**Talking robot companion for early learning**

**Who and why**
- For children from three years, bought by parents on our web shop. The child presses, asks a question and hears an answer from our server over home Wi-Fi.
- Parents want a friendly white robot figure to stand on a table, not another screen.

**What it must do**
- Show by light whether it is listening, thinking or speaking.
- Speak clearly across a 3 m room.
- See a postcard-sized picture card held 300 mm in front of it.
- Offer volume and track controls without a phone.
- Play for 5 hours on a charge, at an average of 1.2 W.
- Charge within 8 hours from the 5 V micro-USB cable we already pack (plug grip 10.6 x 8.5 mm).

**Size and handling**
- At most 220 mm high, 135 mm wide and 110 mm deep, to fit our parcel carton.
- At most 350 g.
- Stands on a 10 degree slope, and does not topple when a child presses to talk.

**Safety and knocks**
- To EN 71-1 and EN IEC 62115.
- Survives falls from 850 mm, in the parcel and at home.
- Anything a child can grip takes a 90 N pull. The face and the top take a 70 N push.
- The battery is reached only with a tool.
- Dry rooms, 10 to 35 °C.

**Returns**
- A returned unit must open with a screwdriver, take a new battery and close again without damage.

**Volume, price and maker**
- 50,000 a year.
- Sells at 49 USD; factory cost at most 15 USD.
- The maker is a toy moulder with a hand assembly line. A plastic tool may have one sliding core at most, and the line drives one size of screw.

# The design

## What a fall, a tug and a finger ask for

At about 345 g, a fall from 850 mm brings 0.345 × 9.81 × 0.85 = 2.9 J. The heavy things inside, the cell and the speaker, must not break loose. The 90 N pull applies to every limb, so each joint between parts is a risk. The press to talk sets a limit from the other side: the figure is light, and a stiff button would push it over.

Five hours at 1.2 W is 6 Wh. The price leaves room for a speaker, a camera, Wi-Fi and a battery, but not for motors or a large display.

## A figure that does not move

Jointed arms or a turning head would add pieces, each with its own pull test. I make head, torso, arms and feet rigid, and let light and voice give the character.

The body could be a head screwed to a torso, each in two halves. That needs four shell tools and puts a joint in the 56 mm neck. Instead, two shells part on the upright plane between front and back. The figure is 120 mm wide, 108 mm deep at the feet and 200 mm high.

The shells are 2.1 mm white ABS, injection moulded. A lip 0.95 mm thick and 1.5 mm high on the front shell enters a step in the rear one, with 0.1 mm of play. Seven recessed screws close them. The foot cavities open downward, across the tool's pull, so they take each shell's one sliding core.

A sideways 90 N on the hand acts 8.5 mm below the shoulder ball. One half of the hollow forearm has a section modulus of about 144 mm³, so the stress is 90 × 8.5 / 144 = 5 MPa. Pulled forward, that half has only about 50 mm³ and sees 15 MPa, still under half of ABS's yield.

## Antennae that bend in the parcel

Two antennae finish the silhouette, and they would be the first things to snap. In rigid plastic they would also be hard points in a fall. I press them in silicone of Shore 70 A: a 22.8 mm pierced ball on an 11.4 mm stalk.

The shells close round a groove of 9.6 mm diameter. Its area is 72 mm², so 90 N gives 1.2 MPa, where such silicone bears about 6 or more. Below the groove a diamond-shaped foot, 12.4 mm across flats, lies between ribs. It holds the antenna in and stops it turning. One moulding serves both sides.

## Eyes without a display

A display would have to span two eyes 37 mm apart, and would take a large share of the price. I use 80 blue and 12 red LEDs on one board behind a smoked polycarbonate lens. The blue dots are seen directly. A die-cut matt film spreads the red ones into arcs. A black frame separates the lights and carries the board.

The lens is 2.1 mm thick and lies on the shell round a window 24 mm high. Taken as a strip 24 mm wide, 70 N gives (70 × 24 / 4) / (24 × 2.1² / 6) = 24 MPa, under half of polycarbonate's yield. Lens and silver rim are held by heat-staked pegs, so no screw shows.

The camera sits below the visor behind its own flat pane, because the curved smoked lens would spoil the picture. Its 60 degree lens covers 2 × 300 × tan 30° = 346 mm at 300 mm, more than a postcard.

## A talk button that must not topple the robot

The button is 48 mm above the table. Feet that end level with the belly, with pads 27 mm behind the middle, would let the figure tip at 0.325 × 9.81 × 27 / 48 = 1.8 N, only 0.5 N above what the button needs. The feet are therefore 108 mm long, and their pads reach 48 mm behind the middle. The figure then tips at 0.345 × 9.81 × 48 / 48 = 3.4 N. That is its own weight, so it slides first wherever the pads' friction coefficient is below 1. Pressed at the button's upper edge, 62 mm up, it tips at 3.4 × 48 / 62 = 2.6 N, and slides first only below 0.77. This holds if its weight is centred; each millimetre that the weight sits to the rear costs 0.07 N.

Two 0.5 N switches stand 9 mm either side of the middle. A silicone boot adds up to 0.3 N, which makes 1.3 N. Two of the 1.6 N switches used on the crown would need 3.5 N, and push the robot away or over.

The boot also ducts the microphone to a 2 mm hole in the button and returns the button. The stroke is 0.55 mm to contact. If a hard push bends the board, ribs beside the pushers land on the shell after 0.9 mm.

## Crown keys under a 70 N push

Four keys for volume and track sit in a round bezel. A downward press cannot topple the figure, so stiffer 1.6 N switches are fine here.

The bezel is screwed to its board, whose ends lie in slotted ribs of both shells. Pushed at the bezel's rim, one end of the board takes 70 × (19 + 14.2) / 38 = 61 N, at most 7.5 mm from the screw: 61 × 7.5 / (20.4 × 1.6² / 6) = 53 MPa, low for FR4. The ribs are weaker. Pushed at the bezel's side, the two nearer ones take 70 × (7 + 14.2) / 28 = 53 N each, on a lip 5 mm deep: 53 × 3.2 / (1.1 × 5² / 6) = 37 MPa, close to ABS's yield of about 40. They must be made thicker. A push on a single key goes through its switch, which is the weaker case.

## The battery low, the speaker high

A 3.7 V, 2 Ah pouch cell holds 7.4 Wh, or 7.4 / 1.2 = 6.2 hours. A round 18650 cell is cheap and tough, but about 18.5 mm thick. On the same tray floor it would run past the face of the port board, 15.3 mm behind that floor. The pouch is 10 mm thick and fits.

A pouch must not be pinched. It lies in a deep tray with 1.5 mm to swell into, two soft foam strips and a 1.5 mm lid. In a fall on the face, four legs land on the main board's screw heads after 0.2 mm. In a fall on the back, ribs in the rear shell catch the lid after 0.2 mm.

The belly is then full, and the visor takes the front of the head. The 40 mm, 3 W speaker therefore goes in the back of the head, behind seven rows of 2.2 mm slots. It faces away from the child and puts its magnet high. The cell low in the belly and the long foot pads make up for the height.

The charger gives 400 mA, so the bulk of the charge takes 2000 / 400 = 5 hours. It watches the cell's thermistor. Micro-USB socket, lamp and power switch share one small board low on the back. The slide switch only drives a transistor, since peaks reach about 1.4 A.

## Leads that let the robot lie open

Every lead ends in a keyed plug that fits only its own socket on the main board. Leads that pass the neck lie in notched ribs, shut by a tongue on the cell tray. Only the port and speaker leads reach the rear shell. A bar holds them there, and their slack stands in the empty middle of the head, so the rear shell can lie beside the front one while both are connected.

## Building it and opening it again

All rigid plastic pieces are injection moulded; 50,000 a year pays for the tools. Pads, foam and film are die cut.

Visor, button and chest ring go into the front shell first. Then come the eyes, camera, chest board, main board, crown and antennae. Speaker and port board go into the rear shell. The cell is plugged in last and the open unit is tried. Then the tray is closed, the shells are screwed together, and soles and pads follow.

To change the cell, undo four sole screws, seven closing screws and two tray screws. The pads are notched round the sole screws and stay on.

## Check against the brief

- **Size:** met, 120 × 108 × 200 mm.
- **Mass:** about 345 g by estimate, with the leads and the parts on the boards. That is only 5 g under the limit; to be weighed.
- **Play time:** 6.2 h before conversion losses and ageing. Together these may take 19% of the charge, which isn't shown yet; the losses are to be worked out, and the run to be tested.
- **Charging:** 5 h plus the final taper, inside 8 h; to be tested. The port pocket of 28 × 12 mm clears the plug's grip.
- **Status lights and controls:** controls met, with four crown keys. The LED eyes can show three states, but the patterns for listening, thinking and speaking have still to be set.
- **Speech at 3 m and Wi-Fi:** to be tested. The rear-facing speaker is the weak spot.
- **Picture card:** field of view met; focus to be tested.
- **Slope:** with the centre of mass about 90 mm up, 10 degrees shifts it 16 mm against 48 mm of pad fore and aft and 45 mm sideways; to be tested.
- **Press to talk:** open. The button works at 1.3 N and the figure tips at 2.6 N at worst; a child who presses harder than needed slides it along the table if the friction coefficient is below 0.77. On clean glass or lacquer rubber can grip harder than that, and a hard push could still tip it. The pads need a slicker material, yet above the 0.18 that the slope asks for; to be tested there.
- **90 N pull:** stresses are low at groove and forearm; the shoulder's root, the soles and the grip of the antenna's foot are to be tested.
- **70 N push:** lens and crown board hold by calculation, but the crown's slotted ribs have too little in hand until they are thickened; a push on one key, or on the camera's window, which has only foam and the camera behind it, is to be tested.
- **850 mm fall and both standards:** to be tested.
- **Battery behind a tool:** met.
- **Repair:** nothing staked or glued has to be undone; how often the screws can be driven again into ABS is to be tested.
- **Dry rooms, 10 to 35 °C:** to be tested; the charger watches the cell's thermistor. Nothing is sealed against water.
- **Tool and screw limits:** met, with one sliding core in each shell tool and one screw size, 2.3 × 8. There are 36 screws, which costs labour.
- **Factory cost:** not costed, so the 15 USD isn't shown; parts and labour must be priced before release. The rigid figure, two shells, LED eyes, shared antenna and single screw size serve it.

design.py (build123d, millimetres) builds the pieces and their assembly, and ends with product, the parts list, where each made piece names the folder of its shop programs. Its other words: bodies: what moves as one, the first standing still; joins: how the copies of a body hold; joints: a tree, each at 0 in the pose drawn; holds_by: the pair that keeps a setting, or hand, or load; stops: copies that meet at the end of a range; followers: pushed along until they touch; cables: drawn only; order: each copy with the way it comes from, and how far; show: about six seconds of the product at work; bends: pressed aside as the other moves; yearly: how many are made in a year; spec: the ratings, loads, sizes and flows of such a product. Part 1 of 2:

FILE: design.py
"""Children's early-education companion robot: a Wi-Fi talking figure in two moulded shells.

z is up, the face looks toward -y, and the shells part on y = 0. A side is FRONT (-1) or REAR (+1).
"""
import functools
import math

from build123d import *


FRONT, REAR = -1, 1
WALL = 2.1
DRAFT, RIB_DRAFT = 1, 0.6  # degrees
RIB = 1.0  # at its tip
BOARD_T, BOARD_R = 1.6, 2  # thickness, and corners of the small boards
GASKET_T, GASKET_SQUEEZE = 1.5, 0.3  # foam rings
UP = (Align.CENTER, Align.CENTER, Align.MIN)
DOWN = (Align.CENTER, Align.CENTER, Align.MAX)

# Head and torso: one outline of (half width, height), as the control points of four curves under an elliptical crown
HEAD_X, HEAD_TOP, HEAD_Z = 60, 56, 116
HEAD_Y = 48  # half depth; the torso is as much slimmer than it is wide
BELLY = [(2, 16.3), (30, 16.8), (39.3, 27), (39.3, 55)]
CHEST = [BELLY[-1], (39.3, 66), (37, 69.3), (30.6, 72.7)]
NECK = [CHEST[-1], (27.2, 74.5), (27.2, 77.8), (31, 78.9)]
CHEEK = [NECK[-1], (50, 84.4), (HEAD_X, 96), (HEAD_X, HEAD_Z)]
TORSO_FULL, FULL_BELOW, ROUND_ABOVE = 2.6, 65, 95  # the torso's section is fuller than the head's ellipse

# Arms and feet
SHOULDER_X, SHOULDER_Z, SHOULDER_R, SHOULDER_BLEND = 44.8, 58.7, 13, 1.5
ARM_X, ARM_TOP, ARM_R, HAND_Z, HAND_R, ARM_BLEND = 48.6, 56, 7.5, 37.2, 8.5, 0.6
FOOT_X, FOOT_Z, FOOT_R, FOOT_H, FOOT_BLEND = 26.6, 3.4, 22.3, 24.6, 2
FOOT_L = 54  # half length; the pads reach as far behind the middle as the talk button is high, so that a push slides the figure before it tips

# Seam: a lip on the front shell in a rebate of the rear one, both measured in from the skin
REBATE, LIP_PLAY, LIP_T, LIP_H = 0.95, 0.1, 0.95, 1.5
LIP_GAP_X = 29  # the lip leaves out the crown and the antennae

# One size of thread-forming screw holds everything
SCREW_D, SCREW_L, SCREW_HEAD_D, SCREW_HEAD_H = 2.3, 8, 4.4, 1.9
PILOT, CLEAR, POST_D = 1.85, 2.6, 4.6
COLLAR_BORE, COLLAR_WALL, COLLAR_H = 5, 1, 1.5  # slips over a post, and holds its piece in place for the screw
WELL_D, WELL_WALL, WELL_FLOOR = 5, 1.2, 1.8
# Closing screws: x, z, the y at which post and well meet, and the way of their rib to the wall
CLOSING = [*[(s * x, z, y, 90 - s * lean) for s in (-1, 1) for x, z, y, lean in ((37, 150.6, -8, 42), (45, 96, -12, 120), (SHOULDER_X, SHOULDER_Z, -3, 60))], (0, 24.6, -8, 270)]

# Soles
SOLE_Z, SOLE_FLOOR, SOLE_EDGE, SOLE_SEAM = 0.4, 2.8, 1.2, 0.3
SPIGOT_IN, SPIGOT_T, SPIGOT_H = WALL + 0.25, 1.2, 2
SOLE_SCREW_Y, SOLE_SEAT_Z = FOOT_L - 9, 5
PAD_X, PAD_Y, PAD_T, PAD_NOTCH = 18.5, FOOT_L - 3.5, 1, 7

# Visor: the right half of the rim's outer edge, from top to bottom
BEAN = [(0, 159.7), (16.6, 157), (33.4, 148), (42.2, 137), (45.3, 125.5), (41.2, 115.2), (29, 108.4), (14.5, 110.2), (0, 111.8)]
BEAN_Y = -38  # the depth at which the drafted walls have this outline
RIM_W, RIM_BEVEL, TRIM_PLAY = 2.9, 0.9, 0.1
LENS_PLAY, POCKET_DEEP, POCKET_FLOOR = 0.15, 2.1, 1.9  # the lens fills the pocket's depth
PEG_D, PEG_HOLE, PEG_PAD, STAKE_D, STAKE_H = 1.6, 1.85, 4.2, 3, 0.7  # heat-staked pegs
RIM_PEGS = [(s * x, z, y) for s in (-1, 1) for x, z, y in ((26, 150.8, -20.5), (29.5, 109.9, -35))]  # x, z, y under the head
LENS_PEGS = [(0, 150, -30.8), (-24, 115, -38.2), (24, 115, -38.2)]

# Eyes: rows of blue dots between two red arcs. The dots are bare LEDs, seen straight through the smoked lens
EYE_X, EYE_Z = 18.5, 130
DOT_ROWS = [(6.1, 1), (4.25, 4), (2.4, 5), (1.2, 5), (0, 5), (-1.2, 5), (-2.4, 5), (-4.25, 4), (-6.1, 1)]  # height, dots of the round pupil
DOT_PITCH, METER_COLUMNS = 2.6, 6  # the level meter has one more column than the pupil, toward the nose
METER_X = EYE_X - (METER_COLUMNS - 3) * DOT_PITCH
ARC_R, ARC_W, ARC_ENDS, ARC_LEDS = 8.8, 1.6, (15, 145), (35, 90, 145)  # angles from the outer side; the inner ends give way to the meter's last column
PUPIL_R, METER_OPENING = 7, (9.6, 3.3)  # the frame's opening round the dots, and how far it reaches in and up for that column
EYE_WINDOW = (60, 24)  # through the floor of the visor's pocket
FRAME_Y, FRAME_SCREWS = -26.2, [(s * 34.5, -4) for s in (-1, 1)]
FRAME_SIZE, FRAME_T, FRAME_R, FRAME_EAR_W, FRAME_POST_H = (64, 30), 1.6, 13, 14, 4.6
FRAME_GAP = 0.8  # it stands off the board, clear over the LEDs (0.45 high) and their joints
EYE_BOARD, EYE_BOARD_R = (62, 29), 10
EYE_SCREWS = [(x, y) for x in (-9, 9) for y in (-11.4, 11.4)]
EYE_DOWELS, DOWEL_D, DOWEL_HOLE = [(-15, 12), (15, 12)], 1.8, 2.2
FILM_D, FILM_T = 21.6, 0.2  # over the arcs only

# Face window, and the camera behind it
WINDOW_Z, WINDOW_D, WINDOW_H, WINDOW_BLEND = 100.6, 6.3, 3.2, 0.5
WINDOW_Y, WINDOW_FLANGE, WINDOW_T = -41.6, 9, 1  # seat and flange
CAMERA_BOARD, CAMERA_PITCH, CAMERA_LENS_D, CAMERA_H = (25, 13), 19, 8, 6.5  # up to the lens's shoulder
CAMERA_NOSE_D, CAMERA_NOSE_H = 3.8, 3.9  # its nose ends 0.35 behind the pane; the shell leaves it a clear cone of 75 degrees
CAMERA_GASKET_R = (2.1, 5.1)  # a foam ring keeps dust off the lens and the window on its seat
CAMERA_Y = WINDOW_Y + WINDOW_T + GASKET_T * (1 - GASKET_SQUEEZE) + CAMERA_H

# Tact switches, surface mount: length, width and height of the body, height and diameter of the stem, span and pitch of the legs
KEY_TACT = (6, 6, 3.45, 5, 3.5, 9, 4.5)  # C&K PTS645
TALK_TACT = (6.5, 6, 2, 3.1, 3, 8, 4)  # Panasonic EVQQ2
TACT_TRAVEL, TACT_LEG = 0.25, 0.7  # the hard stem makes contact at the end of its travel, and ends the key's stroke
KEY_PLAY, KEY_SLACK = 0.25, 0.3  # beside a key; along its stroke, more than switch, post and key scatter together

# Chest button in its ring
CHEST_Z, RING_D, RING_W, RING_BEVEL, PINHOLE = 48.2, 33, 2.6, 0.9, 2
BUTTON_D = RING_D - 2 * (RING_W + KEY_PLAY)
CHEST_Y, CHEST_FLOOR, CHEST_GAP = -23.7, 1.8, 4.6  # the floor of its pocket, and the room behind it up to the board
RING_PEGS = [(RING_D - RING_W) / 2 * Vector(1, 0).rotate(Axis.Z, a) for a in (40, 140, 270)]
BUTTON_TABS, TAB_W, TAB_OUT, TAB_T = (90, 215, 325), 4, 1.2, 1
TALK_STROKE = KEY_SLACK + TACT_TRAVEL
SKIRT_GAP = 2  # pressed at its edge, the button tips about the far tabs, and that edge sinks 1.4 before the switches close
STOP_X, STOP_GAP = 5, TALK_STROKE + 0.35  # ribs beside the pushers land on the floor when a hard push bends the board
PUSHER_X, PUSHER_D, PUSHER_PLAY = 9, 2.6, 0.5
PUSHER_OUT = CHEST_FLOOR + CHEST_GAP - TALK_TACT[3] - KEY_SLACK
CHEST_BOARD, CHEST_BOARD_Y = (52, 19), CHEST_Y + CHEST_FLOOR + CHEST_GAP
CHEST_SCREWS = [(-22.5, 0), (22.5, 0)]

# Microphone, and the boot that ducts it to the pinhole and springs the button out
MIC, MIC_PORT = (3.76, 4.72, 1.25), 0.8  # digital MEMS, with its port on top
BOOT_D, BOOT_FOOT, BOOT_WAIST, BOOT_ROOM, BOOT_PLAY = 7, 8.6, 3.2, (6.2, 1.5), 0.1
BOOT_FUNNEL = 1.5  # the room's roof rises to the duct, so that squeezing never lays it on the microphone's port
BOOT_SQUEEZE, BOOT_PRELOAD = 0.5, 0.4  # of its foot between floor and board; of its lip on the button
BOOT_LIP, BOOT_LIP_ANGLE = 0.5, 40  # it gives 1.8 before it lies flat
BOOT_SEAT, BOOT_SEAT_D = 4.9, 8.4  # the flat in the button that the lip seals on

# Crown pad
CROWN_D, CROWN_Z, CROWN_H, CROWN_DOME = 28.4, 168.6, 3.9, 52
KEY_R, KEY_SIZE, KEY_WALL, KEY_FLANGE, KEY_FLANGE_T, KEY_PROUD = 7.9, (8.4, 6.6), 1.2, 0.9, 0.9, 0.1
GATE_LAND = (2, 2.9)  # width and depth
KEY_ANGLES = (45, 135, 225, 315)
KEY_PIP_D, KEY_PIP_DOWN = 2, KEY_SLACK + KEY_FLANGE_T
CROWN_BOARD, CROWN_BOARD_Z = (23, 38), CROWN_Z - KEY_PIP_DOWN - KEY_TACT[3]
CROWN_SCREWS = [(0, -11.5), (0, 11.5)]
JAW_X, JAW_GRIP, JAW_DROP, JAW_PLAY, JAW_LEAD = 7, 3.5, 5, 0.3, 0.6  # slotted ribs that hold its board

# Antennae, about their own root axes
ANTENNA_X, ANTENNA_LEAN, ANTENNA_TURN = 20.7, 19, 30
ANTENNA_Z = HEAD_Z + HEAD_TOP * math.sqrt(1 - (ANTENNA_X / HEAD_X) ** 2)
STALK_D, STALK_BEND_R, STALK_BEND = 11.4, 50, 16
BALL_AT, BALL_D, BALL_BORE, BALL_EDGE = (4.1, 22.3), 22.8, 12.8, 1.2
ROOT_NECK_D, ROOT_NECK_H, ROOT_GRIP = 9.6, 2.7, 0.1  # a shallow round-bottomed groove, which the shells' rounded edge squeezes
ROOT_W, ROOT_DEEP, ROOT_R, ROOT_FALL = 12.4, 7.7, 1.5, 12  # its diamond foot: across flats, underside, corners, slope of its top
ROOT_RIBS, ROOT_PLAY, ROOT_HOOK = (-2, 3), 0.1, 1.6  # ribs that bear on the foot's flank and reach under it

# Main board, cell and its clamp
MAIN_BOARD, MAIN_BOARD_R, MAIN_Y, MAIN_Z = (58, 38), 4, -12.9, 48
MAIN_SCREWS = [(x, y) for x in (-25, 25) for y in (-15, 15)]
CELL, CELL_END, CELL_Z, CELL_PLAY = (52, 34, 10), 4, 48, 0.5  # pouch cell 103450
CELL_SWELL = 1.5  # free behind the pouch, which grows by 1 in its life
CLAMP_Y, CLAMP_T, CLAMP_RIM, CLAMP_RIM_H, CLAMP_GUSSET = 1, 1.5, 1.2, 9, 12
CLAMP_SCREWS, CLAMP_EAR = [(-32.5, 0), (32.5, 0)], 3  # and how far an ear reaches past its screw
CLAMP_LEG, CLAMP_LEG_T, CLAMP_LEG_GAP = (3, 4), 1.2, 0.2  # legs of T section stand over the main board's screws, and land on their heads in a fall
CLAMP_LEG_H = CLAMP_Y - (MAIN_Y + BOARD_T + SCREW_HEAD_H) - CLAMP_LEG_GAP
CLAMP_BLEND = 0.5  # where the rim meets floor and ears
CELL_LEAD_Y, CELL_NOTCH, CELL_NOTCH_R = -10, (4.4, 6.4), 1.5  # where the cell's lead leaves the tray
FOAM, FOAM_T, FOAM_PITCH = (8, 28), 2, 34  # two soft strips, squeezed by a quarter, keep the pouch still
SHIELD, SHIELD_T, SHIELD_R = (54, 34), 1.5, 4
SHIELD_LEG_W, SHIELD_LEG_T, SHIELD_LEAN, SHIELD_PLAY = 10, 1.2, 3, 0.2
SHIELD_Z = CLAMP_T + CELL[2] + CELL_SWELL  # its inner face, over the clamp's underside
CRADLE_RIBS = {-23.8: -15, -12: 4.5, 0: 4.5, 19: 4.5, 23.8: -15}  # they back the shield in a fall: x, and where each begins under or over the cell's middle
CRADLE_Y, CRADLE_TOP = CLAMP_Y + SHIELD_Z + SHIELD_T + SHIELD_PLAY, 15

# Leads are held in the neck: in two notched ribs of the front shell, shut by the cell clamp's tongue, and under a bar in the rear shell
COMB_Z, COMB_X, COMB_NOTCH, COMB_DEEP, TONGUE_OVER = 76, 16.5, 11.4, 3.6, 2
BAR_Y, BAR, BAR_LEAD_X, BAR_NOTCH, BAR_FORK = 12.5, (31, 5.6, 1.6), 9, (8, 1.1), (2, 1.4)
PORT_LOOP_Z, SPEAKER_LOOP_Z = 134, 152  # tops of the slack that lets the rear shell lie open on the +x side of the front one

# Port panel low on the back
PORT_Z, PORT_Y, PORT_POCKET, PORT_R, PORT_FLOOR = 41, 26.6, (28, 12), 2, 1.2
PORT_BOARD, PORT_BOARD_Y = (44, 20), 19.4
PORT_SCREWS = [(-18.5, 0), (18.5, 0)]
USB_X, USB_SHELL, USB_H = 7.5, (7.5, 2.5), 6.5  # micro-USB B, upright; the pocket clears a grip of 10.6 x 8.5
USB_PINS, USB_LEGS = [(0.65 * k, 0.22 - k % 2 * 1.0) for k in range(-2, 3)], 7.15
LAMP_X, LAMP_HOLE = 0.8, 1.8
SLIDE_X, SLIDE_BODY, SLIDE_LEVER, SLIDE_TRAVEL = -7, (8.6, 4.4, 4.5), (2, 2, 4), 2  # C&K OS102011MS2Q
SLIDE_PINS, SLIDE_LEGS = (-2, 0, 2), (-4.1, 4.1)
SLIDER_PLATE, SLIDER_KNOB, SLIDER_PLAY, SLIDER_FORK, SLIDER_LEAD = (11, 7, 1), (4.4, 4.4, 5.2), 0.25, 0.2, 0.5
SLOT_BEYOND = 0.4  # at each end of the slider's way, so that the switch reaches its own detents

# Speaker 40 x 40 x 18 behind slots in the back of the head
SPEAKER_Y, SPEAKER_Z = 31, 120
SPEAKER_W, SPEAKER_PITCH, SPEAKER_HOLE, SPEAKER_SHEET, SPEAKER_RIM = 40, 33, 3.2, 0.8, 2
SPEAKER_CONE_R, SPEAKER_TRAY, SPEAKER_MAGNET, SPEAKER_PLATE = 17, 8, (30, 14, 6), 2
SPEAKER_SCREWS = [(x * SPEAKER_PITCH / 2, y * SPEAKER_PITCH / 2) for x in (-1, 1) for y in (-1, 1)]
GASKET_R = (17.1, 20.3)
SEAT_R, SEAT_T = 19.5, 1.4
GRILLE_R, SLOT_W, SLOT_PITCH, SLOTS, GRILLE_BAR, GRILLE_RIB_Y = 16, 2.2, 4.2, 7, 2.4, 41  # a ribbed bar divides the slots

# JST plugs and sockets: pitch, width beyond the end pins, depth, height, height with the plug
JST = {"SH": (1, 3, 2.9, 4.25, 6.3), "GH": (1.25, 4.5, 4.25, 4.05, 7.3), "PH": (2, 5.95, 5, 6.6, 8.6)}
JST_WALL, JST_FLOOR, JST_GRIP = 0.6, 1.2, 0.04
# Each lead has a plug that fits only its own socket: series, what its wires carry from pin 1 on, and its place on the main board
LEADS = {
    "eye": ("GH", ("CLOCK", "DATA", "GND", "VSYS"), (22, 7.5)),
    "crown": ("GH", ("KEYS", "GND", "+3V3"), (16, 15.2)),
    "camera": ("SH", ("GND", "CAM_RX", "CAM_TX", "+3V3"), (-17.6, 15.5)),
    "port": ("GH", ("GND", "GND", "NTC", "VBAT", "ON", "VBUS"), (-22.4, 7.5)),
    "chest": ("GH", ("TALK", "+3V3", "MIC_CLOCK", "GND", "MIC_DATA"), (-16.3, -15)),
    "speaker": ("GH", ("SPK_N", "SPK_P"), (24, -7)),
    "cell": ("PH", ("GND", "NTC", "CELL"), (-22.5, -5.5, 90)),
}
WIRE_D, BEND_R = {"SH": 0.8, "GH": 0.9, "PH": 1}, 3.1  # over the insulation, as each series crimps it
EYE_SOCKET, CHEST_SOCKET, PORT_SOCKET = (0, -11), (18, -6.6), (-11, 7.1)  # on the small boards


# ---------------------------------------------------------------- places and plain helpers

def facing(side, x, y, z):
    """A place whose own z looks to the front or the rear, and whose own y is up."""
    return Location(Plane((x, y, z), x_dir=(-side, 0, 0), z_dir=(0, side, 0)))


def across(y):
    """The upright sketch plane at that depth, in the product's x and z."""
    return Plane.XZ.offset(-y)


def root(hand):
    """An antenna's seat on the left (-1) or right (+1) of the crown, with z out of the head."""
    return Location((hand * ANTENNA_X, 0, ANTENNA_Z), (0, hand * ANTENNA_LEAN, 0))


def antenna_place(hand):
    return root(hand) * Rotation(0, 0, 90 - hand * (90 + ANTENNA_TURN))


def slope(degrees):
    return math.tan(math.radians(degrees))


def pin(d, length, draft=RIB_DRAFT, mode=Mode.ADD):
    """A drafted round feature at each current location: d across at its start, and growing by the draft."""
    Cone(d / 2, d / 2 + length * slope(draft), length, align=UP, mode=mode)


def pilot(depth):
    """The drafted hole for a thread-forming screw at each current location, with its lead-in."""
    pin(PILOT, depth, -RIB_DRAFT, Mode.SUBTRACT)
    Cone(SCREW_D / 2, PILOT / 2 - 0.1, 0.5, align=UP, mode=Mode.SUBTRACT)


def collar():
    """A ring that slips over a post, at each current location; its bore widens into a lead-in."""
    pin(COLLAR_BORE + 2 * COLLAR_WALL + 0.3, COLLAR_H, -DRAFT)
    pin(COLLAR_BORE, COLLAR_H, 5 * DRAFT, Mode.SUBTRACT)


def loop(points):
    return Edge.make_spline(points, periodic=True, parameters=list(range(len(points) + 1)))


def band(*loops):
    """A ring whose section has one corner on each of the closed rows of points."""
    edges = [loop(points) for points in loops]
    return Solid(Shell([Face.make_surface_from_curves(a, b) for a, b in zip(edges, edges[1:] + edges[:1])])).fix()


def egg(x, y, z, at):
    """An ellipsoid with these half axes; its seam lies at the rear."""
    ball = Solid.make_sphere(1).rotate(Axis.Z, 90)
    return ball.transform_geometry(Matrix([[x, 0, 0, at[0]], [0, y, 0, at[1]], [0, 0, z, at[2]], [0, 0, 0, 1]]))


def eye_dots():
    """The middles of one pupil's dots, row by row from the top."""
    return [[((k - (n - 1) / 2) * DOT_PITCH, y) for k in range(n)] for y, n in DOT_ROWS]


# ---------------------------------------------------------------- the skin, and the same bodies set in by a wall

@functools.cache
def stations():
    """Points and tangents along the outline of torso and head."""
    with BuildLine():
        curves = [(Bezier(*BELLY), 12), (Bezier(*CHEST), 7), (Bezier(*NECK), 4), (Bezier(*CHEEK), 12)]
        crown = EllipticalCenterArc((0, HEAD_Z), HEAD_X, HEAD_TOP, start_angle=0, arc_size=85)
    return [(c @ (k / n), c % (k / n)) for c, n in curves for k in range(n)] + [(crown @ (k / 12), crown % (k / 12)) for k in range(13)]


@functools.cache
def trunk(inset=0):
    """Torso, neck and head as one loft through level sections."""
    sections = []
    for at, way in stations():
        wide, deep, z = at.X - inset * way.Y, at.X * HEAD_Y / HEAD_X - inset * way.Y, at.Y + inset * way.X
        k = min(max((ROUND_ABOVE - at.Y) / (ROUND_ABOVE - FULL_BELOW), 0), 1)
        full = 2 + (TORSO_FULL - 2) * k * k * (3 - 2 * k)
        turns = [(math.sin(math.radians(a)), math.cos(math.radians(a))) for a in range(0, 360, 15)]
        reach = [(abs(u) ** full + abs(v) ** full) ** (-1 / full) for u, v in turns]
        sections.append(Wire([loop([(wide * r * u, deep * r * v, z) for r, (u, v) in zip(reach, turns)])]))
    return Solid.make_loft(sections)


def head(inset):
    """The ellipsoid that the face lies on."""
    return egg(HEAD_X - inset, HEAD_Y - inset, HEAD_TOP - inset, (0, 0, HEAD_Z))


def foot(hand, inset):
    return egg(FOOT_R - inset, FOOT_L - inset, FOOT_H - inset, (hand * FOOT_X, 0, FOOT_Z))


def forearm_half(inset):
    """Half the section of a forearm, about its own axis."""
    with BuildSketch() as half:
        with BuildLine():
            Polyline((0, HAND_Z - HAND_R + inset), (0, ARM_TOP), (ARM_R - inset, ARM_TOP), (HAND_R - inset, HAND_Z))
            CenterArc((0, HAND_Z), HAND_R - inset, 0, -90)
        make_face()
    return half.face()


@functools.cache
def figure(inset=0):
    """The whole figure without soles and antennae. The skin has blends at shoulders and feet; inner bodies run out below the feet."""
    with BuildPart() as body:
        add(trunk(inset))
        for hand in (-1, 1):
            ball = Solid.make_sphere(SHOULDER_R - inset, Plane((hand * SHOULDER_X, 0, SHOULDER_Z), x_dir=(0, 1, 0), z_dir=(hand, 0, 0)))
            arm = Plane((hand * ARM_X, 0, 0), x_dir=(0, 1, 0), z_dir=(1, 0, 0))
            forearm = Solid.revolve(arm * forearm_half(inset), 360, Axis(arm.origin, (0, 0, 1)))
            for limb, blend in ((foot(hand, inset), FOOT_BLEND), (ball, SHOULDER_BLEND), (forearm, ARM_BLEND)):
                add(limb)
                if not inset:
                    fillet(body.edges(Select.NEW), blend)
        split(bisect_by=Plane.XY.offset(FOOT_Z - inset))
    return body.part


@functools.cache
def seam(inset):
    """The figure's section at the parting, set in from the skin."""
    side = [(at.X - inset * way.Y, at.Y + inset * way.X) for at, way in stations()]
    with BuildSketch() as section:
        with BuildLine():
            Spline(side)
            Polyline(side[-1], (0, side[-1][1]), (0, side[0][1]), side[0])
        make_face()
        with Locations((SHOULDER_X, SHOULDER_Z)):
            Circle(SHOULDER_R - inset)
        with Locations((FOOT_X, FOOT_Z)):
            Ellipse(FOOT_R - inset, FOOT_H - inset)
        with Locations((ARM_X, 0)):
            add([forearm_half(inset), forearm_half(inset).mirror(Plane.YZ)])
        mirror(about=Plane.YZ)
        with Locations((0, FOOT_Z)):
            Rectangle(2 * HEAD_X, 2 * FOOT_H, align=(Align.CENTER, Align.MAX), mode=Mode.SUBTRACT)
    return section.sketch


@functools.cache
def bean_line():
    with BuildLine():
        line = Spline(BEAN + [(-x, z) for x, z in BEAN[-2:0:-1]], periodic=True)
    return [(line @ (k / 48), line % (k / 48)) for k in range(48)]


def bean(grow):
    """Points (x, z) of the visor's outline, grown outward."""
    return [(at.X - grow * way.Y, at.Y + grow * way.X) for at, way in bean_line()]


def bean_plug(grow):
    """A drafted prism of that outline through the face; it widens toward the front."""
    return Solid.make_loft([Wire([loop([(x, y, z) for x, z in bean(grow + (BEAN_Y - y) * slope(DRAFT))])]) for y in (-HEAD_Y - 2, -15)])


def on_head(points, inset):
    """The points (x, z) carried onto the face."""
    return [(x, -(HEAD_Y - inset) * math.sqrt(1 - (x / (HEAD_X - inset)) ** 2 - ((z - HEAD_Z) / (HEAD_TOP - inset)) ** 2), z) for x, z in points]


def slot_rows():
    """Height and length of each row of sound slots."""
    return [(SPEAKER_Z + dz, 2 * math.sqrt(GRILLE_R ** 2 - dz ** 2)) for dz in ((k - SLOTS // 2) * SLOT_PITCH for k in range(SLOTS))]


AT_HEAD = Location((0, 0, HEAD_Z))
AT_CHEST = facing(FRONT, 0, CHEST_Y, CHEST_Z)
AT_CHEST_BOARD = facing(FRONT, 0, CHEST_BOARD_Y + BOARD_T, CHEST_Z)
AT_FRAME = facing(FRONT, 0, FRAME_Y + FRAME_T + FRAME_GAP, EYE_Z)
AT_EYE_BOARD = AT_FRAME * Location((0, 0, -BOARD_T))
AT_WINDOW = facing(FRONT, 0, WINDOW_Y, WINDOW_Z)
AT_CAMERA = facing(FRONT, 0, CAMERA_Y, WINDOW_Z)
AT_MAIN = facing(REAR, 0, MAIN_Y, MAIN_Z)
AT_CLAMP = facing(REAR, 0, CLAMP_Y, CELL_Z)
AT_BAR = facing(FRONT, 0, BAR_Y, COMB_Z)
AT_PORT = facing(REAR, 0, PORT_BOARD_Y - BOARD_T, PORT_Z)
AT_PANEL = facing(REAR, 0, PORT_Y, PORT_Z)
AT_SPEAKER = facing(REAR, 0, SPEAKER_Y, SPEAKER_Z)
AT_CROWN = Location((0, 0, CROWN_Z))
AT_CROWN_BOARD = Location((0, 0, CROWN_BOARD_Z - BOARD_T))
CAMERA_SCREWS = [(-CAMERA_PITCH / 2, 0), (CAMERA_PITCH / 2, 0)]
FLIP = Location((0, 0, 0), (0, 180, 0))
REACH = 40  # features inside a shell are drawn this long, and then trimmed in its wall


def on(place, points, z=0):
    """Places at these points of a board or plate, z above its underside."""
    return [place * Location((x, y, z)) for x, y in points]


# ---------------------------------------------------------------- shells

def posts(places):
    """Screw posts from these places along their z, cored down to the wall."""
    with BuildPart() as part:
        with Locations(*places):
            pin(POST_D, REACH)
            pilot(REACH)
    return part.part


def rib(side, x, y, z, way, start, end):
    """A rib from depth y to the shell's wall; seen from the front it runs from start to end along the angle way, from (x, z)."""
    with BuildPart() as part:
        with BuildSketch(facing(side, x, y, z)):
            with Locations(Rotation(0, 0, way if side == FRONT else 180 - way)):
                with Locations((start, 0)):
                    Rectangle(end - start, RIB, align=(Align.MIN, Align.CENTER))
        extrude(amount=REACH, taper=-RIB_DRAFT)
    return part.part


def jaw(side, x):
    """A slotted rib under the crown that takes the end of the key board."""
    end, seat = CROWN_BOARD[1] / 2, CROWN_BOARD_Z - BOARD_T
    mouth, roof = end - JAW_GRIP, CROWN_BOARD_Z + JAW_PLAY
    slot = [(mouth - JAW_LEAD, seat - 2 * JAW_LEAD), (mouth + JAW_LEAD, seat), (end + JAW_PLAY, seat), (end + JAW_PLAY, roof), (mouth + JAW_LEAD, roof), (mouth - JAW_LEAD, roof + 2 * JAW_LEAD)]
    with BuildPart() as part:
        add(rib(side, x, side * mouth, seat - JAW_DROP, 90, 0, CROWN_Z - seat + JAW_DROP + 2))
        with BuildSketch(Plane.YZ.offset(x)):
            Polygon(*[(side * y, z) for y, z in slot[::side]], align=None)
        extrude(amount=2 * RIB, both=True, mode=Mode.SUBTRACT)
    return part.part


def root_foot(grow=0):
    """The outline of an antenna's foot: a diamond, two of whose sides lie along the shells' pull on either hand."""
    half, turn = ROOT_W / 2 + grow, math.radians(ANTENNA_TURN)
    with BuildSketch() as outline:
        Polygon((half / math.cos(turn), 0), (0, half / math.sin(turn)), (-half / math.cos(turn), 0), (0, -half / math.sin(turn)), align=None)
        fillet(outline.vertices(), ROOT_R + grow)
    return outline.sketch


def root_ribs(side, hand):
    """Ribs that take one tip of an antenna's foot in a V, so that it neither turns nor is pushed in."""
    way, flank = side * hand, ROOT_W / 2 + 2 * ROOT_PLAY + RIB / 2
    ribs = [(way * x, ROOT_W / 6, ROOT_DEEP + ROOT_PLAY + ROOT_HOOK) for x in ROOT_RIBS]
    with BuildPart() as part:
        add([rib(side, x, side * y, 0, 270, WALL / 2, deep).moved(root(hand)) for x, y, deep in ribs])
        with BuildSketch(antenna_place(hand)):
            add(root_foot(ROOT_PLAY))
        extrude(amount=-ROOT_DEEP - ROOT_PLAY, mode=Mode.SUBTRACT)
        add(rib(side, way * flank, side * (ROOT_W / 2 + 1), 0, 270, WALL / 2, ROOT_DEEP - 1).moved(root(hand)))
    return part.part


def lead_comb(x):
    """A rib across the front of the neck, with a notch for the leads."""
    top, half = CLAMP_Y - 0.1, COMB_NOTCH / 2
    with BuildPart() as part:
        add(rib(FRONT, x, top, COMB_Z, 0, -half - 1.6, half + 1.6))
        with BuildSketch(facing(FRONT, x, top, COMB_Z)):
            Rectangle(COMB_NOTCH + 0.2, 4 * RIB)
        extrude(amount=COMB_DEEP, taper=DRAFT, mode=Mode.SUBTRACT)
    return part.part


def bar_seat():
    """A post and two ribs across the back of the neck, notched for the leads; the ribs' ends stand up in the forks of the bar."""
    with BuildPart() as part:
        add([rib(REAR, 0, BAR_Y - BAR[2], COMB_Z, way, POST_D / 2 - 0.6, BAR[0] / 2) for way in (0, 180)])
        with Locations(AT_BAR):
            Box(BAR[0] - 2 * BAR_FORK[0] + 0.4, BAR[1], 2 * BAR[2], align=UP, mode=Mode.SUBTRACT)
            with GridLocations(2 * BAR_LEAD_X, 0, 2, 1):
                Box(BAR_NOTCH[0], BAR[1], 2 * BAR_NOTCH[1], mode=Mode.SUBTRACT)
        add(posts([AT_BAR * FLIP]))
    return part.part


@functools.cache
def half_shell(side):
    """What both shells have: the hollow half figure, half seats for crown and antennae, and a post in each foot."""
    with BuildPart() as shell:
        add(figure())
        add(figure(WALL), mode=Mode.SUBTRACT)
        split(bisect_by=Plane.XZ, keep=Keep.TOP if side == FRONT else Keep.BOTTOM)
        with Locations((0, 0, CROWN_BOARD_Z)):
            Cylinder(CROWN_D / 2 + 2 * TRIM_PLAY, REACH, align=UP, rotation=(0, 0, -side * 90), mode=Mode.SUBTRACT)
        for hand in (-1, 1):
            seat = root(hand) * Rotation(0, 0, -side * 90)
            with BuildSketch(seat * Rotation(90, 0, 0)):  # a hole with a fully rounded edge
                with BuildLine():
                    r = STALK_D / 2 - ROOT_GRIP
                    ThreePointArc((r, 0), (ROOT_NECK_D / 2 - ROOT_GRIP, -ROOT_NECK_H / 2), (r, -ROOT_NECK_H))
                    Polyline((r, 0), (0, 0), (0, -ROOT_NECK_H), (r, -ROOT_NECK_H))
                make_face()
            revolve(axis=Axis(seat), mode=Mode.SUBTRACT)
            add(posts([Location((hand * FOOT_X, side * SOLE_SCREW_Y, SOLE_SEAT_Z))]) & foot(hand, WALL / 2))
    return shell.part


def lip_gap():
    with BuildSketch() as gap:
        with Locations((0, ANTENNA_Z)):
            Rectangle(2 * LIP_GAP_X, LIP_GAP_X)
    return gap.sketch


@functools.cache
def make_front_shell():
    with BuildPart() as inner:  # all that stands inside it
        add(posts([facing(FRONT, x, y, z) for x, z, y, _ in CLOSING]))
        for x, z, y, way in CLOSING:
            add(rib(FRONT, x, y - 1, z, way, POST_D / 2 - 0.6, 14))
        add(posts([p * FLIP for p in on(AT_MAIN, MAIN_SCREWS)] + on(AT_CHEST_BOARD, CHEST_SCREWS, BOARD_T) + on(AT_CAMERA, CAMERA_SCREWS)))
        add(posts(on(AT_FRAME, FRAME_SCREWS, FRAME_GAP + FRAME_T) + [p * FLIP for p in on(AT_CLAMP, CLAMP_SCREWS)]))
        for x, _ in CLAMP_SCREWS:
            add([rib(FRONT, x, CLAMP_Y - COLLAR_H - 0.5, CELL_Z, way, POST_D / 2 - 0.6, end) for way, end in ((0 if x > 0 else 180, 6), (90, CLAMP_GUSSET))])
        add([lead_comb(x) for x in (-COMB_X, COMB_X)])
        add([jaw(FRONT, x) for x in (-JAW_X, JAW_X)])
        add([root_ribs(FRONT, hand) for hand in (-1, 1)])
        with Locations(AT_CHEST * Location((0, 0, -CHEST_FLOOR))):
            pin(RING_D + 2 * CHEST_FLOOR, REACH, DRAFT)
        with Locations(AT_WINDOW):
            pin(WINDOW_FLANGE + 0.4, REACH, DRAFT)
        with Locations(*[facing(FRONT, x, y, z) for x, z, y in RIM_PEGS + LENS_PEGS]):
            pin(PEG_PAD, REACH, DRAFT)
        add(bean_plug(POCKET_FLOOR) - head(POCKET_DEEP + POCKET_FLOOR))
        add(figure(WALL / 2), mode=Mode.INTERSECT)
    with BuildPart() as shell:
        add(half_shell(FRONT))
        add(inner.part)
        with BuildSketch(Plane.XZ):  # lip
            add(seam(REBATE + LIP_PLAY))
            add(seam(REBATE + LIP_PLAY + LIP_T), mode=Mode.SUBTRACT)
            add(lip_gap(), mode=Mode.SUBTRACT)
        extrude(amount=-LIP_H)
        # visor pocket
        add(bean_plug(TRIM_PLAY) - head(POCKET_DEEP), mode=Mode.SUBTRACT)
        with BuildSketch(across(FRAME_Y - COLLAR_H)):
            with Locations((0, EYE_Z)):
                SlotOverall(*EYE_WINDOW)
        extrude(amount=REACH, taper=-DRAFT, mode=Mode.SUBTRACT)
        with Locations(*[facing(FRONT, x, y + 0.1, z) for x, z, y in RIM_PEGS + LENS_PEGS]):
            pin(PEG_HOLE, REACH / 2, mode=Mode.SUBTRACT)
        # face window
        with Locations(AT_WINDOW * Location((0, 0, -1))):
            pin(WINDOW_D + 2 * TRIM_PLAY, REACH, mode=Mode.SUBTRACT)
        fillet(shell.edges(Select.NEW).filter_by(lambda e: e.bounding_box().max.Y < WINDOW_Y - WALL), WINDOW_BLEND)
        # chest pocket
        with Locations(AT_CHEST):
            pin(RING_D, REACH, DRAFT, Mode.SUBTRACT)
            Cylinder(BOOT_D / 2 + BOOT_PLAY, 4 * CHEST_FLOOR, mode=Mode.SUBTRACT)
            with Locations((-PUSHER_X, 0), (PUSHER_X, 0)):
                Cylinder(PUSHER_D / 2 + PUSHER_PLAY, 4 * CHEST_FLOOR, mode=Mode.SUBTRACT)
            with Locations(*RING_PEGS):
                Cylinder(PEG_HOLE / 2, 4 * CHEST_FLOOR, mode=Mode.SUBTRACT)
    return shell.part


@functools.cache
def make_rear_shell():
    wells = [facing(REAR, x, y, z) for x, z, y, _ in CLOSING]
    seat_y = SPEAKER_RIM + GASKET_T * (1 - GASKET_SQUEEZE)
    with BuildPart() as inner:
        with Locations(AT_SPEAKER * Location((0, 0, seat_y))):
            pin(2 * SEAT_R, REACH)
            pin(2 * (SEAT_R - SEAT_T), REACH, -RIB_DRAFT, Mode.SUBTRACT)
        add(rib(REAR, 0, GRILLE_RIB_Y, SPEAKER_Z, 90, SEAT_T / 2 - SEAT_R, SEAT_R - SEAT_T / 2))
        for x, z in SPEAKER_SCREWS:  # gussets tie each post to the seat and to the wall
            out, gap = math.degrees(math.atan2(z, x)), math.hypot(x, z) - SEAT_R
            add([rib(REAR, x, SPEAKER_Y + seat_y + 1, SPEAKER_Z + z, way, POST_D / 2 - 0.6, end) for way, end in ((out, 7), (out + 180, gap + SEAT_T / 2))])
        with Locations(*wells):
            pin(WELL_D + 2 * WELL_WALL, REACH + 10)
        for x, z, _, way in CLOSING:
            add(rib(REAR, x, LIP_H + 1, z, way, WELL_D / 2 + 0.6, 14))
        add(posts(on(AT_SPEAKER, SPEAKER_SCREWS, SPEAKER_SHEET) + on(AT_PORT, PORT_SCREWS, BOARD_T)))
        add([rib(REAR, x, CRADLE_Y, CELL_Z, 90, low, CRADLE_TOP) for x, low in CRADLE_RIBS.items()])
        add(bar_seat())
        add([root_ribs(REAR, hand) for hand in (-1, 1)])
        add([jaw(REAR, x) for x in (-JAW_X, JAW_X)])
        with BuildSketch(AT_PANEL * Location((0, 0, -PORT_FLOOR))):
            RectangleRounded(PORT_POCKET[0] + 2 * PORT_FLOOR, PORT_POCKET[1] + 2 * PORT_FLOOR, PORT_R + PORT_FLOOR)
        extrude(amount=10, taper=-DRAFT)
        add(figure(WALL / 2), mode=Mode.INTERSECT)
    with BuildPart() as shell:
        add(half_shell(REAR))
        with BuildSketch(across(-1)):  # rebate
            add(seam(REBATE))
            add(offset(lip_gap(), -2 * LIP_PLAY, kind=Kind.INTERSECTION, mode=Mode.PRIVATE), mode=Mode.SUBTRACT)
        extrude(amount=-(1 + LIP_H + 2 * LIP_PLAY), mode=Mode.SUBTRACT)
        add(inner.part)
        with Locations(*wells):
            Cylinder(CLEAR / 2, 4 * WELL_FLOOR, mode=Mode.SUBTRACT)
            with Locations((0, 0, WELL_FLOOR)):
                pin(WELL_D, REACH + 10, mode=Mode.SUBTRACT)
        for z, length in slot_rows():
            with BuildSketch(facing(REAR, 0, SPEAKER_Y + 8, z)):
                with GridLocations((length + GRILLE_BAR) / 2, 0, 2, 1):
                    SlotOverall((length - GRILLE_BAR) / 2, SLOT_W)
            extrude(amount=12, taper=-RIB_DRAFT, mode=Mode.SUBTRACT)
        with BuildSketch(AT_PANEL):
            RectangleRounded(*PORT_POCKET, PORT_R)
        extrude(amount=10, taper=-3 * DRAFT, mode=Mode.SUBTRACT)
        with BuildSketch(AT_PANEL):
            with Locations((USB_X, 0)):
                RectangleRounded(USB_SHELL[0] + 0.8, USB_SHELL[1] + 0.8, 0.8)
            with Locations((LAMP_X, 0)):
                Circle(LAMP_HOLE / 2)
            with Locations((SLIDE_X, 0)):
                RectangleRounded(SLIDER_KNOB[0] + SLIDE_TRAVEL + 2 * SLOT_BEYOND, SLIDER_KNOB[1] + 2 * KEY_PLAY, 0.5)
        extrude(amount=2 * PORT_FLOOR, both=True, mode=Mode.SUBTRACT)
    return shell.part


# ---------------------------------------------------------------- feet and antennae

def pad_outline(grow=0):
    with BuildSketch() as outline:
        Ellipse(PAD_X + grow, PAD_Y + grow)
        with Locations(*[(0, s * (SOLE_SCREW_Y + PAD_NOTCH / 2)) for s in (-1, 1)]):
            SlotCenterToCenter(PAD_NOTCH, PAD_NOTCH - 2 * grow, rotation=90, mode=Mode.SUBTRACT)
        fillet([v for v in outline.vertices() if abs(v.Y) > SOLE_SCREW_Y + 1], 1.5)
    return outline.sketch


def make_sole():
    with BuildPart() as sole:
        with BuildSketch(Plane.XY.offset(SOLE_Z)):
            Ellipse(FOOT_R, FOOT_L)
        extrude(amount=FOOT_Z - SOLE_Z)
        fillet(sole.edges().group_by(Axis.Z)[0], SOLE_EDGE)
        chamfer(sole.edges().group_by(Axis.Z)[-1], SOLE_SEAM)
        for z, inset in ((FOOT_Z, SPIGOT_IN), (FOOT_Z + SPIGOT_H, SPIGOT_IN + 0.2)):
            with BuildSketch(Plane.XY.offset(z)):
                Ellipse(FOOT_R - inset, FOOT_L - inset)
        loft()
        with BuildSketch(Plane.XY.offset(SOLE_FLOOR)):
            Ellipse(FOOT_R - SPIGOT_IN - SPIGOT_T, FOOT_L - SPIGOT_IN - SPIGOT_T)
        extrude(amount=2 * SPIGOT_H, mode=Mode.SUBTRACT)
        with Locations(*[Location((0, s * SOLE_SCREW_Y, SOLE_SEAT_Z)) * FLIP for s in (-1, 1)]):
            pin(WELL_D + 2 * WELL_WALL, SOLE_SEAT_Z - SOLE_FLOOR + 0.5, DRAFT)
            Cylinder(CLEAR / 2, 4 * WELL_FLOOR, mode=Mode.SUBTRACT)
            with Locations((0, 0, WELL_FLOOR)):
                pin(WELL_D, SOLE_SEAT_Z, DRAFT, Mode.SUBTRACT)
        extrude(pad_outline(0.25), amount=PAD_T, dir=(0, 0, 1), mode=Mode.SUBTRACT)
    return sole.part


def make_foot_pad():
    with BuildPart() as pad:
        extrude(pad_outline(), amount=PAD_T, dir=(0, 0, 1))
    return pad.part


def make_antenna():
    """A pierced ball on a bent stalk. The shells close in the round groove at its root; its foot keeps it in and clocks it."""
    r, tip = STALK_D / 2, ROOT_W + 1
    with BuildPart() as foot:
        with BuildSketch(Plane.XZ):
            with BuildLine():
                ThreePointArc((r, 0), (ROOT_NECK_D / 2, -ROOT_NECK_H / 2), (r, -ROOT_NECK_H))
                Polyline((r, 0), (0, 0), (0, -ROOT_DEEP), (tip, -ROOT_DEEP), (tip, -ROOT_NECK_H - (tip - r) * slope(ROOT_FALL)), (r, -ROOT_NECK_H))
            make_face()
        revolve(axis=Axis.Z)
        extrude(root_foot(), amount=2 * ROOT_DEEP, both=True, mode=Mode.INTERSECT)
    with BuildPart() as antenna:
        ball = Plane((BALL_AT[0], 0, BALL_AT[1]), x_dir=(0, 0, 1), z_dir=(-1, 0, 0))
        with BuildSketch(ball) as ring:
            Circle(BALL_D / 2)
            with Locations((BALL_BORE / 2, 0)):
                Rectangle(BALL_D, BALL_D, align=(Align.MIN, Align.CENTER), mode=Mode.INTERSECT)
            fillet(ring.vertices().group_by(Axis.X)[0], BALL_EDGE)
        revolve(axis=Axis(ball.origin, ball.y_dir))
        with BuildSketch():
            Circle(STALK_D / 2)
        revolve(axis=Axis((STALK_BEND_R, 0, 0), (0, 1, 0)), revolution_arc=STALK_BEND)
        fillet(antenna.edges(Select.NEW), 1.5)
        add(foot.part)
    return antenna.part


# ---------------------------------------------------------------- face

def peg_ends(staked):
    """The end of a peg at each current location: the staked head, or the straight tail of the same volume."""
    if staked:
        Cylinder(STAKE_D / 2, STAKE_H, align=DOWN)
    else:
        Cone(PEG_D / 2 - 0.03, PEG_D / 2, STAKE_H * (STAKE_D / (PEG_D - 0.03)) ** 2, align=DOWN)


def pegs(places, staked):
    """Pegs from the back of a piece in the visor's pocket, through its floor."""
    for x, z, y in places:
        with Locations(facing(FRONT, x, y, z)):
            pin(PEG_D, y - on_head([(x, z)], POCKET_DEEP - 0.85)[0][1])
            peg_ends(staked)


def make_visor_rim(staked=True):
    """A bevelled band that sinks toward the lens, about the head's centre."""
    outer, inner, deep = bean(1), bean(-RIM_W - 1), 2 * POCKET_DEEP
    with BuildPart() as rim:
        add(band(on_head(outer, -RIM_BEVEL / RIM_W), on_head(inner, RIM_BEVEL + RIM_BEVEL / RIM_W), on_head(inner, deep), on_head(outer, deep)))
        add(bean_plug(0), mode=Mode.INTERSECT)
        add([bean_plug(-RIM_W), head(POCKET_DEEP)], mode=Mode.SUBTRACT)
        pegs(RIM_PEGS, staked)
    return about(AT_HEAD, rim.part)


def about(place, shape):
    """The shape, which was built where it stands in the product, in the coordinates of its own place."""
    with BuildPart() as part:
        add(shape.transform_shape(Matrix(place.inverse().wrapped.Transformation())))
    return part.part


def make_visor_lens(staked=True):
    """It lies on the floor of the visor's pocket, and is staked together with the rim."""
    with BuildPart() as lens:
        add(bean_plug(-RIM_W - LENS_PLAY))
        add(head(0), mode=Mode.INTERSECT)
        add(head(POCKET_DEEP), mode=Mode.SUBTRACT)
        pegs(LENS_PEGS, staked)
    return about(AT_HEAD, lens.part)


def eye_opening():
    """The opening round the right eye's dots, about the pupil's middle."""
    with BuildSketch() as opening:
        Circle(PUPIL_R)
        RectangleRounded(METER_OPENING[0], 2 * METER_OPENING[1], 1, align=(Align.MAX, Align.CENTER))
    return opening.sketch


def make_led_frame():
    """A black plate, open round the dots and slotted for the arcs. Only its four bosses touch the eye board, which lies on z = 0."""
    front, (first_end, last_end) = FRAME_GAP + FRAME_T, ARC_ENDS
    with BuildSketch() as openings:
        with Locations((EYE_X, 0)):
            add(eye_opening())
            for start, end in ((first_end, last_end), (360 - last_end, 360 - first_end)):
                SlotArc(Edge.make_circle(ARC_R, start_angle=start, end_angle=end), ARC_W)
        mirror(about=Plane.YZ)
    with BuildPart() as frame:
        with BuildSketch(Plane.XY.offset(FRAME_GAP)):
            RectangleRounded(*FRAME_SIZE, FRAME_R)
            with Locations((0, FRAME_SCREWS[0][1])):
                SlotOverall(2 * FRAME_SCREWS[1][0] + COLLAR_BORE + 3 * COLLAR_WALL, FRAME_EAR_W)
            add(openings.sketch, mode=Mode.SUBTRACT)
        extrude(amount=FRAME_T)
        with Locations(*EYE_SCREWS):
            pin(POST_D, FRAME_GAP, DRAFT)
            with Locations((0, 0, front)):
                pin(POST_D + 0.2, FRAME_POST_H, -DRAFT)
            pilot(2 * FRAME_POST_H)
        with Locations(*[Location((x, y, FRAME_GAP)) * FLIP for x, y in EYE_DOWELS]):
            pin(DOWEL_D, FRAME_GAP + BOARD_T, -2 * DRAFT)
        with Locations(*[(x, y, front) for x, y in FRAME_SCREWS]):
            collar()
            Hole(CLEAR / 2)
    return frame.part


def make_diffuser():
    """A C of matt film that spreads the red LEDs into arcs, and leaves the dots bare."""
    with BuildPart() as film:
        with BuildSketch():
            Circle(FILM_D / 2)
            Circle(PUPIL_R, mode=Mode.SUBTRACT)
            Rectangle(FILM_D, 2 * METER_OPENING[1], align=(Align.MAX, Align.CENTER), mode=Mode.SUBTRACT)
        extrude(amount=FILM_T)
    return film.part


def make_face_window():
    """A hollow stud whose end is a flat pane of even thickness. Its thin pane passes four fifths of the light, and looks dark for the black lens behind it. Its flange bears on z = 0."""
    r, pane = WINDOW_D / 2, WINDOW_H - WINDOW_T
    with BuildPart() as window:
        with BuildSketch(Plane.XZ):
            Polygon((0, WINDOW_H), (0, pane), (r - WINDOW_T - 0.05, pane), (r - WINDOW_T, -WINDOW_T), (WINDOW_FLANGE / 2, -WINDOW_T), (WINDOW_FLANGE / 2, 0), (r, 0), (r - 0.05, WINDOW_H), align=None)
        revolve(axis=Axis.Z)
        fillet(window.edges().group_by(Axis.Z)[-1], 0.4)
    return window.part


# ---------------------------------------------------------------- chest

@functools.cache
def chest(inset):
    """The torso in the chest pocket's coordinates: z out of its floor."""
    return about(AT_CHEST, trunk(inset))


def on_chest(r, sink):
    """A circle of points round the button, sunk under the skin."""
    points = [r * Vector(1, 0).rotate(Axis.Z, a) for a in range(0, 360, 15)]
    return [max((hit for hit, _ in chest(0).find_intersection_points(Axis(p, (0, 0, 1)))), key=lambda hit: hit.Z) - Vector(0, 0, sink) for p in points]


def make_chest_ring(staked=True):
    outer, inner, fall = RING_D / 2, RING_D / 2 - RING_W, RING_BEVEL / RING_W
    with BuildPart() as ring:
        pin(RING_D - 2 * TRIM_PLAY, 10, DRAFT)
        pin(2 * inner + 0.2, 10, -DRAFT, Mode.SUBTRACT)
        add(band(on_chest(outer + 1, -fall), on_chest(inner - 1, RING_BEVEL + fall), on_chest(inner - 1, 10), on_chest(outer + 1, 10)), mode=Mode.INTERSECT)
        for angle in BUTTON_TABS:  # notches for the button's tabs
            with Locations(Rotation(0, 0, angle) * Location((inner, 0, 0))):
                Box(2 * (TAB_OUT + 0.1), TAB_W + 2 * KEY_PLAY, SKIRT_GAP + TAB_T, align=UP, mode=Mode.SUBTRACT)
        with Locations(*[p - Vector(0, 0, CHEST_FLOOR) for p in RING_PEGS]):
            pin(PEG_D, CHEST_FLOOR)
            peg_ends(staked)
    return ring.part

def make_chest_button():
    """A cap flush with the torso, held out by the microphone's boot with its tabs under the ring. Two pushers reach the switches."""
    with BuildPart() as hollow:
        pin(BUTTON_D - 3, 10, -DRAFT)
        add(chest(WALL), mode=Mode.INTERSECT)
    with BuildPart() as button:
        with Locations((0, 0, SKIRT_GAP)):
            pin(BUTTON_D + 0.2, 10, -DRAFT)
        add(chest(0), mode=Mode.INTERSECT)
        fillet(max(button.edges(), key=lambda e: e.center(CenterOf.MASS).Z), 0.5)
        for angle in BUTTON_TABS:
            with Locations(Rotation(0, 0, angle) * Location((BUTTON_D / 2, 0, SKIRT_GAP))):
                Box(2 * TAB_OUT, TAB_W, TAB_T, align=UP)
        add(hollow.part, mode=Mode.SUBTRACT)
        roof = BOOT_SEAT + WALL / 2
        with Locations((-PUSHER_X, 0, -PUSHER_OUT), (PUSHER_X, 0, -PUSHER_OUT)):
            pin(PUSHER_D - 0.1, PUSHER_OUT + roof)
        with BuildSketch(Plane.XY.offset(STOP_GAP)):
            with GridLocations(PUSHER_X + STOP_X, 0, 2, 1):
                Rectangle(PUSHER_X - STOP_X, RIB)
        extrude(amount=roof - STOP_GAP, taper=-RIB_DRAFT)
        with Locations((0, 0, BOOT_SEAT)):
            pin(BOOT_SEAT_D, WALL / 2, 5 * DRAFT)
        Hole(PINHOLE / 2)
    return button.part


def make_microphone_boot():
    """A sealed duct from the microphone to the pinhole, drawn free. Its foot is squeezed onto the board, and its flared lip follows the button with 0.15 to 0.3 N."""
    bore, body, waist, (room, room_h) = PINHOLE / 2, BOOT_D / 2, BOOT_WAIST / 2, BOOT_ROOM
    foot, floor = CHEST_GAP + BOOT_SQUEEZE, CHEST_GAP + CHEST_FLOOR
    rim = Vector(body, floor + BOOT_SEAT + BOOT_PRELOAD) + Vector(0, -BOOT_LIP * math.cos(math.radians(BOOT_LIP_ANGLE)))
    edge = rim + Vector(0, BOOT_LIP).rotate(Axis.Z, BOOT_LIP_ANGLE)
    flare = slope(BOOT_LIP_ANGLE)
    with BuildPart() as boot:
        with BuildSketch(Plane.XZ):
            Polygon((room / 2, 0), (BOOT_FOOT / 2, 0), (BOOT_FOOT / 2, foot), (body, foot), (body, floor), (waist, floor + body - waist), (waist, rim.Y - (body - waist) * flare),
                    rim, edge, (bore, edge.Y - (edge.X - bore) * flare), (bore, room_h + BOOT_FUNNEL), (room / 2, room_h), align=None)
        revolve(axis=Axis.Z)
    return boot.part


# ---------------------------------------------------------------- crown

def crown_dome(x, lift):
    """The ball that the top of the pad lies on; the pad's axis is at this x."""
    return Solid.make_sphere(CROWN_DOME + lift, Plane((x, 0, CROWN_H - CROWN_DOME), x_dir=(0, 0, -1), z_dir=(0, 1, 0)))


def make_crown_bezel():
    with BuildPart() as bezel:
        pin(CROWN_D, 2 * CROWN_H, -DRAFT)
        add(crown_dome(0, 0), mode=Mode.INTERSECT)
        fillet(bezel.edges().filter_by(lambda e: e.length > CROWN_D).group_by(Axis.Z)[-1], 0.4)
        for angle in KEY_ANGLES:
            with BuildSketch(Rotation(0, 0, angle) * Location((KEY_R, 0, 0))):
                SlotOverall(KEY_SIZE[0] + 2 * KEY_PLAY, KEY_SIZE[1] + 2 * KEY_PLAY)
            extrude(amount=2 * CROWN_H, taper=RIB_DRAFT, mode=Mode.SUBTRACT)
        with BuildSketch():  # a land for the gate, clear of the shell
            with Locations((0, CROWN_D / 2)):
                Rectangle(GATE_LAND[0], POST_D)
            Circle(CROWN_D / 2, mode=Mode.INTERSECT)
        extrude(amount=-GATE_LAND[1])
        with Locations(*[(x, y, CROWN_BOARD_Z - CROWN_Z) for x, y in CROWN_SCREWS]):
            pin(POST_D, CROWN_Z - CROWN_BOARD_Z)
            pilot(SCREW_L - BOARD_T + 0.8)
        pin(KEY_R - KEY_SIZE[0] / 2, CROWN_H - WALL, -DRAFT, Mode.SUBTRACT)
    return bezel.part


def make_crown_key():
    """An oval cap, x outward; z = 0 is the bezel's underside. Its pip rests on the switch, and nothing else of it comes near the switch's body, however it tips."""
    with BuildPart() as key:
        with BuildSketch(Plane.XY.offset(-KEY_SLACK)):
            SlotOverall(*KEY_SIZE)
        extrude(amount=2 * CROWN_H, taper=RIB_DRAFT)
        add(crown_dome(-KEY_R, KEY_PROUD), mode=Mode.INTERSECT)
        fillet(key.faces().sort_by(Axis.Z)[-1].edges(), 0.4)
        with BuildSketch(Plane.XY.offset(-KEY_SLACK)):  # flange
            SlotOverall(KEY_SIZE[0] + 2 * KEY_FLANGE, KEY_SIZE[1] + 2 * KEY_FLANGE)
        extrude(amount=-KEY_FLANGE_T)
        with BuildSketch(Plane.XY.offset(-KEY_PIP_DOWN)):
            SlotOverall(KEY_SIZE[0] - 2 * KEY_WALL, KEY_SIZE[1] - 2 * KEY_WALL)
        extrude(amount=KEY_PIP_DOWN + KEY_WALL, taper=RIB_DRAFT, mode=Mode.SUBTRACT)
        with Locations((0, 0, -KEY_PIP_DOWN)):
            pin(KEY_PIP_D, KEY_PIP_DOWN + KEY_WALL + 0.3)
    return key.part


# ---------------------------------------------------------------- cell holder, lead bar, gaskets and slider, all

def make_cell_clamp():
    """A deep tray that the cell lies in. Its ears sit on two posts and take the shield's feet; its tongue shuts the notches for the leads.
    A leg under each corner carries the cell in a fall on the face."""
    inside = (CELL[0] + 2 * CELL_PLAY, CELL[1] + 2 * CELL_PLAY)
    outside = [size + 2 * CLAMP_RIM for size in inside]
    span, seat = 2 * (CLAMP_SCREWS[1][0] + CLAMP_EAR), SHIELD_LEG_W + 2 * SHIELD_PLAY
    with BuildPart() as clamp:
        with BuildSketch():
            RectangleRounded(*outside, 2)
            RectangleRounded(span, seat + 2 * RIB, 1)
            RectangleRounded(2 * COMB_X + COMB_NOTCH + 3.2, COMB_Z + TONGUE_OVER - CELL_Z, 2, align=(Align.CENTER, Align.MIN))
        extrude(amount=CLAMP_T)
        with BuildSketch(Plane.XY.offset(CLAMP_T)):  # cheeks beside the shield's feet
            RectangleRounded(span, seat + 2 * RIB, 1)
            Rectangle(span + 1, seat, mode=Mode.SUBTRACT)
        extrude(amount=SHIELD_T)
        with BuildSketch(Plane.XY.offset(CLAMP_T)):
            RectangleRounded(*outside, 2)
        extrude(amount=CLAMP_RIM_H, taper=RIB_DRAFT)
        with BuildSketch(Plane.XY.offset(CLAMP_T)):
            RectangleRounded(*inside, 0.8)
        extrude(amount=CLAMP_RIM_H, taper=-RIB_DRAFT, mode=Mode.SUBTRACT)
        left, floor, right = clamp.faces().filter_by(Plane.XY).filter_by_position(Axis.Z, CLAMP_T, CLAMP_T).filter_by_position(Axis.Y, -1, 1).sort_by(Axis.X)
        fillet([*floor.edges(), left.edges().sort_by(Axis.X)[-1], right.edges().sort_by(Axis.X)[0]], CLAMP_BLEND)
        with BuildSketch():
            with Locations((-outside[0] / 2, CELL_LEAD_Y)):
                RectangleRounded(*CELL_NOTCH, CELL_NOTCH_R)
        extrude(amount=CLAMP_T + CLAMP_RIM_H, taper=-DRAFT, mode=Mode.SUBTRACT)
        with BuildSketch(FLIP):  # legs; the stem of each T points outward, away from the leads
            with Locations(*[Location((x, y), 0 if x > 0 else 180) for x, y in MAIN_SCREWS]):
                Rectangle(CLAMP_LEG_T, CLAMP_LEG[1])
                with Locations((-CLAMP_LEG_T / 2, 0)):
                    Rectangle(CLAMP_LEG[0], CLAMP_LEG_T, align=(Align.MIN, Align.CENTER))
        extrude(amount=CLAMP_LEG_H, taper=RIB_DRAFT)
        with Locations(*[Location((x, y, 0)) * FLIP for x, y in CLAMP_SCREWS]):
            collar()
            Hole(CLEAR / 2)
    return clamp.part


def make_cell_foam():
    with BuildPart() as foam:
        with BuildSketch():
            RectangleRounded(*FOAM, 2)
        extrude(amount=FOAM_T)
    return foam.part


def make_cell_shield():
    """A stiff lid between the cell and the port board, about the clamp's origin. Two legs straddle the tray, and their feet go under its screws."""
    inner = CELL[0] / 2 + CELL_PLAY + CLAMP_RIM + SHIELD_PLAY  # of a leg, under the lid
    top, feet = SHIELD_Z + SHIELD_T, CLAMP_T + SHIELD_T
    with BuildPart() as shield:
        with BuildSketch(Plane.XY.offset(top)):
            Rectangle(2 * (inner + SHIELD_LEG_T), SHIELD_LEG_W - 2 * (top - feet) * slope(SHIELD_LEAN))
        extrude(amount=feet - top, taper=-SHIELD_LEAN)
        with BuildSketch(Plane.XY.offset(CLAMP_T)):
            RectangleRounded(2 * (CLAMP_SCREWS[1][0] + CLAMP_EAR), SHIELD_LEG_W, 2)
            with Locations(*CLAMP_SCREWS):
                Circle(CLEAR / 2, mode=Mode.SUBTRACT)
        extrude(amount=SHIELD_T)
        with BuildSketch(Plane.XY.offset(SHIELD_Z)):
            Rectangle(2 * inner, SHIELD[1])
        extrude(amount=-SHIELD_Z, taper=-SHIELD_LEAN, mode=Mode.SUBTRACT)
        with BuildSketch(Plane.XY.offset(SHIELD_Z)):
            RectangleRounded(*SHIELD, SHIELD_R)
        extrude(amount=SHIELD_T)
    return shield.part


def make_lead_bar():
    """A bar over the port and speaker leads, with a fork at each end for its ribs."""
    with BuildPart() as bar:
        with BuildSketch():
            RectangleRounded(*BAR[:2], 1)
            Circle(CLEAR / 2, mode=Mode.SUBTRACT)
            with GridLocations(BAR[0], 0, 2, 1):
                Rectangle(2 * BAR_FORK[0], BAR_FORK[1], mode=Mode.SUBTRACT)
        extrude(amount=BAR[2])
    return bar.part
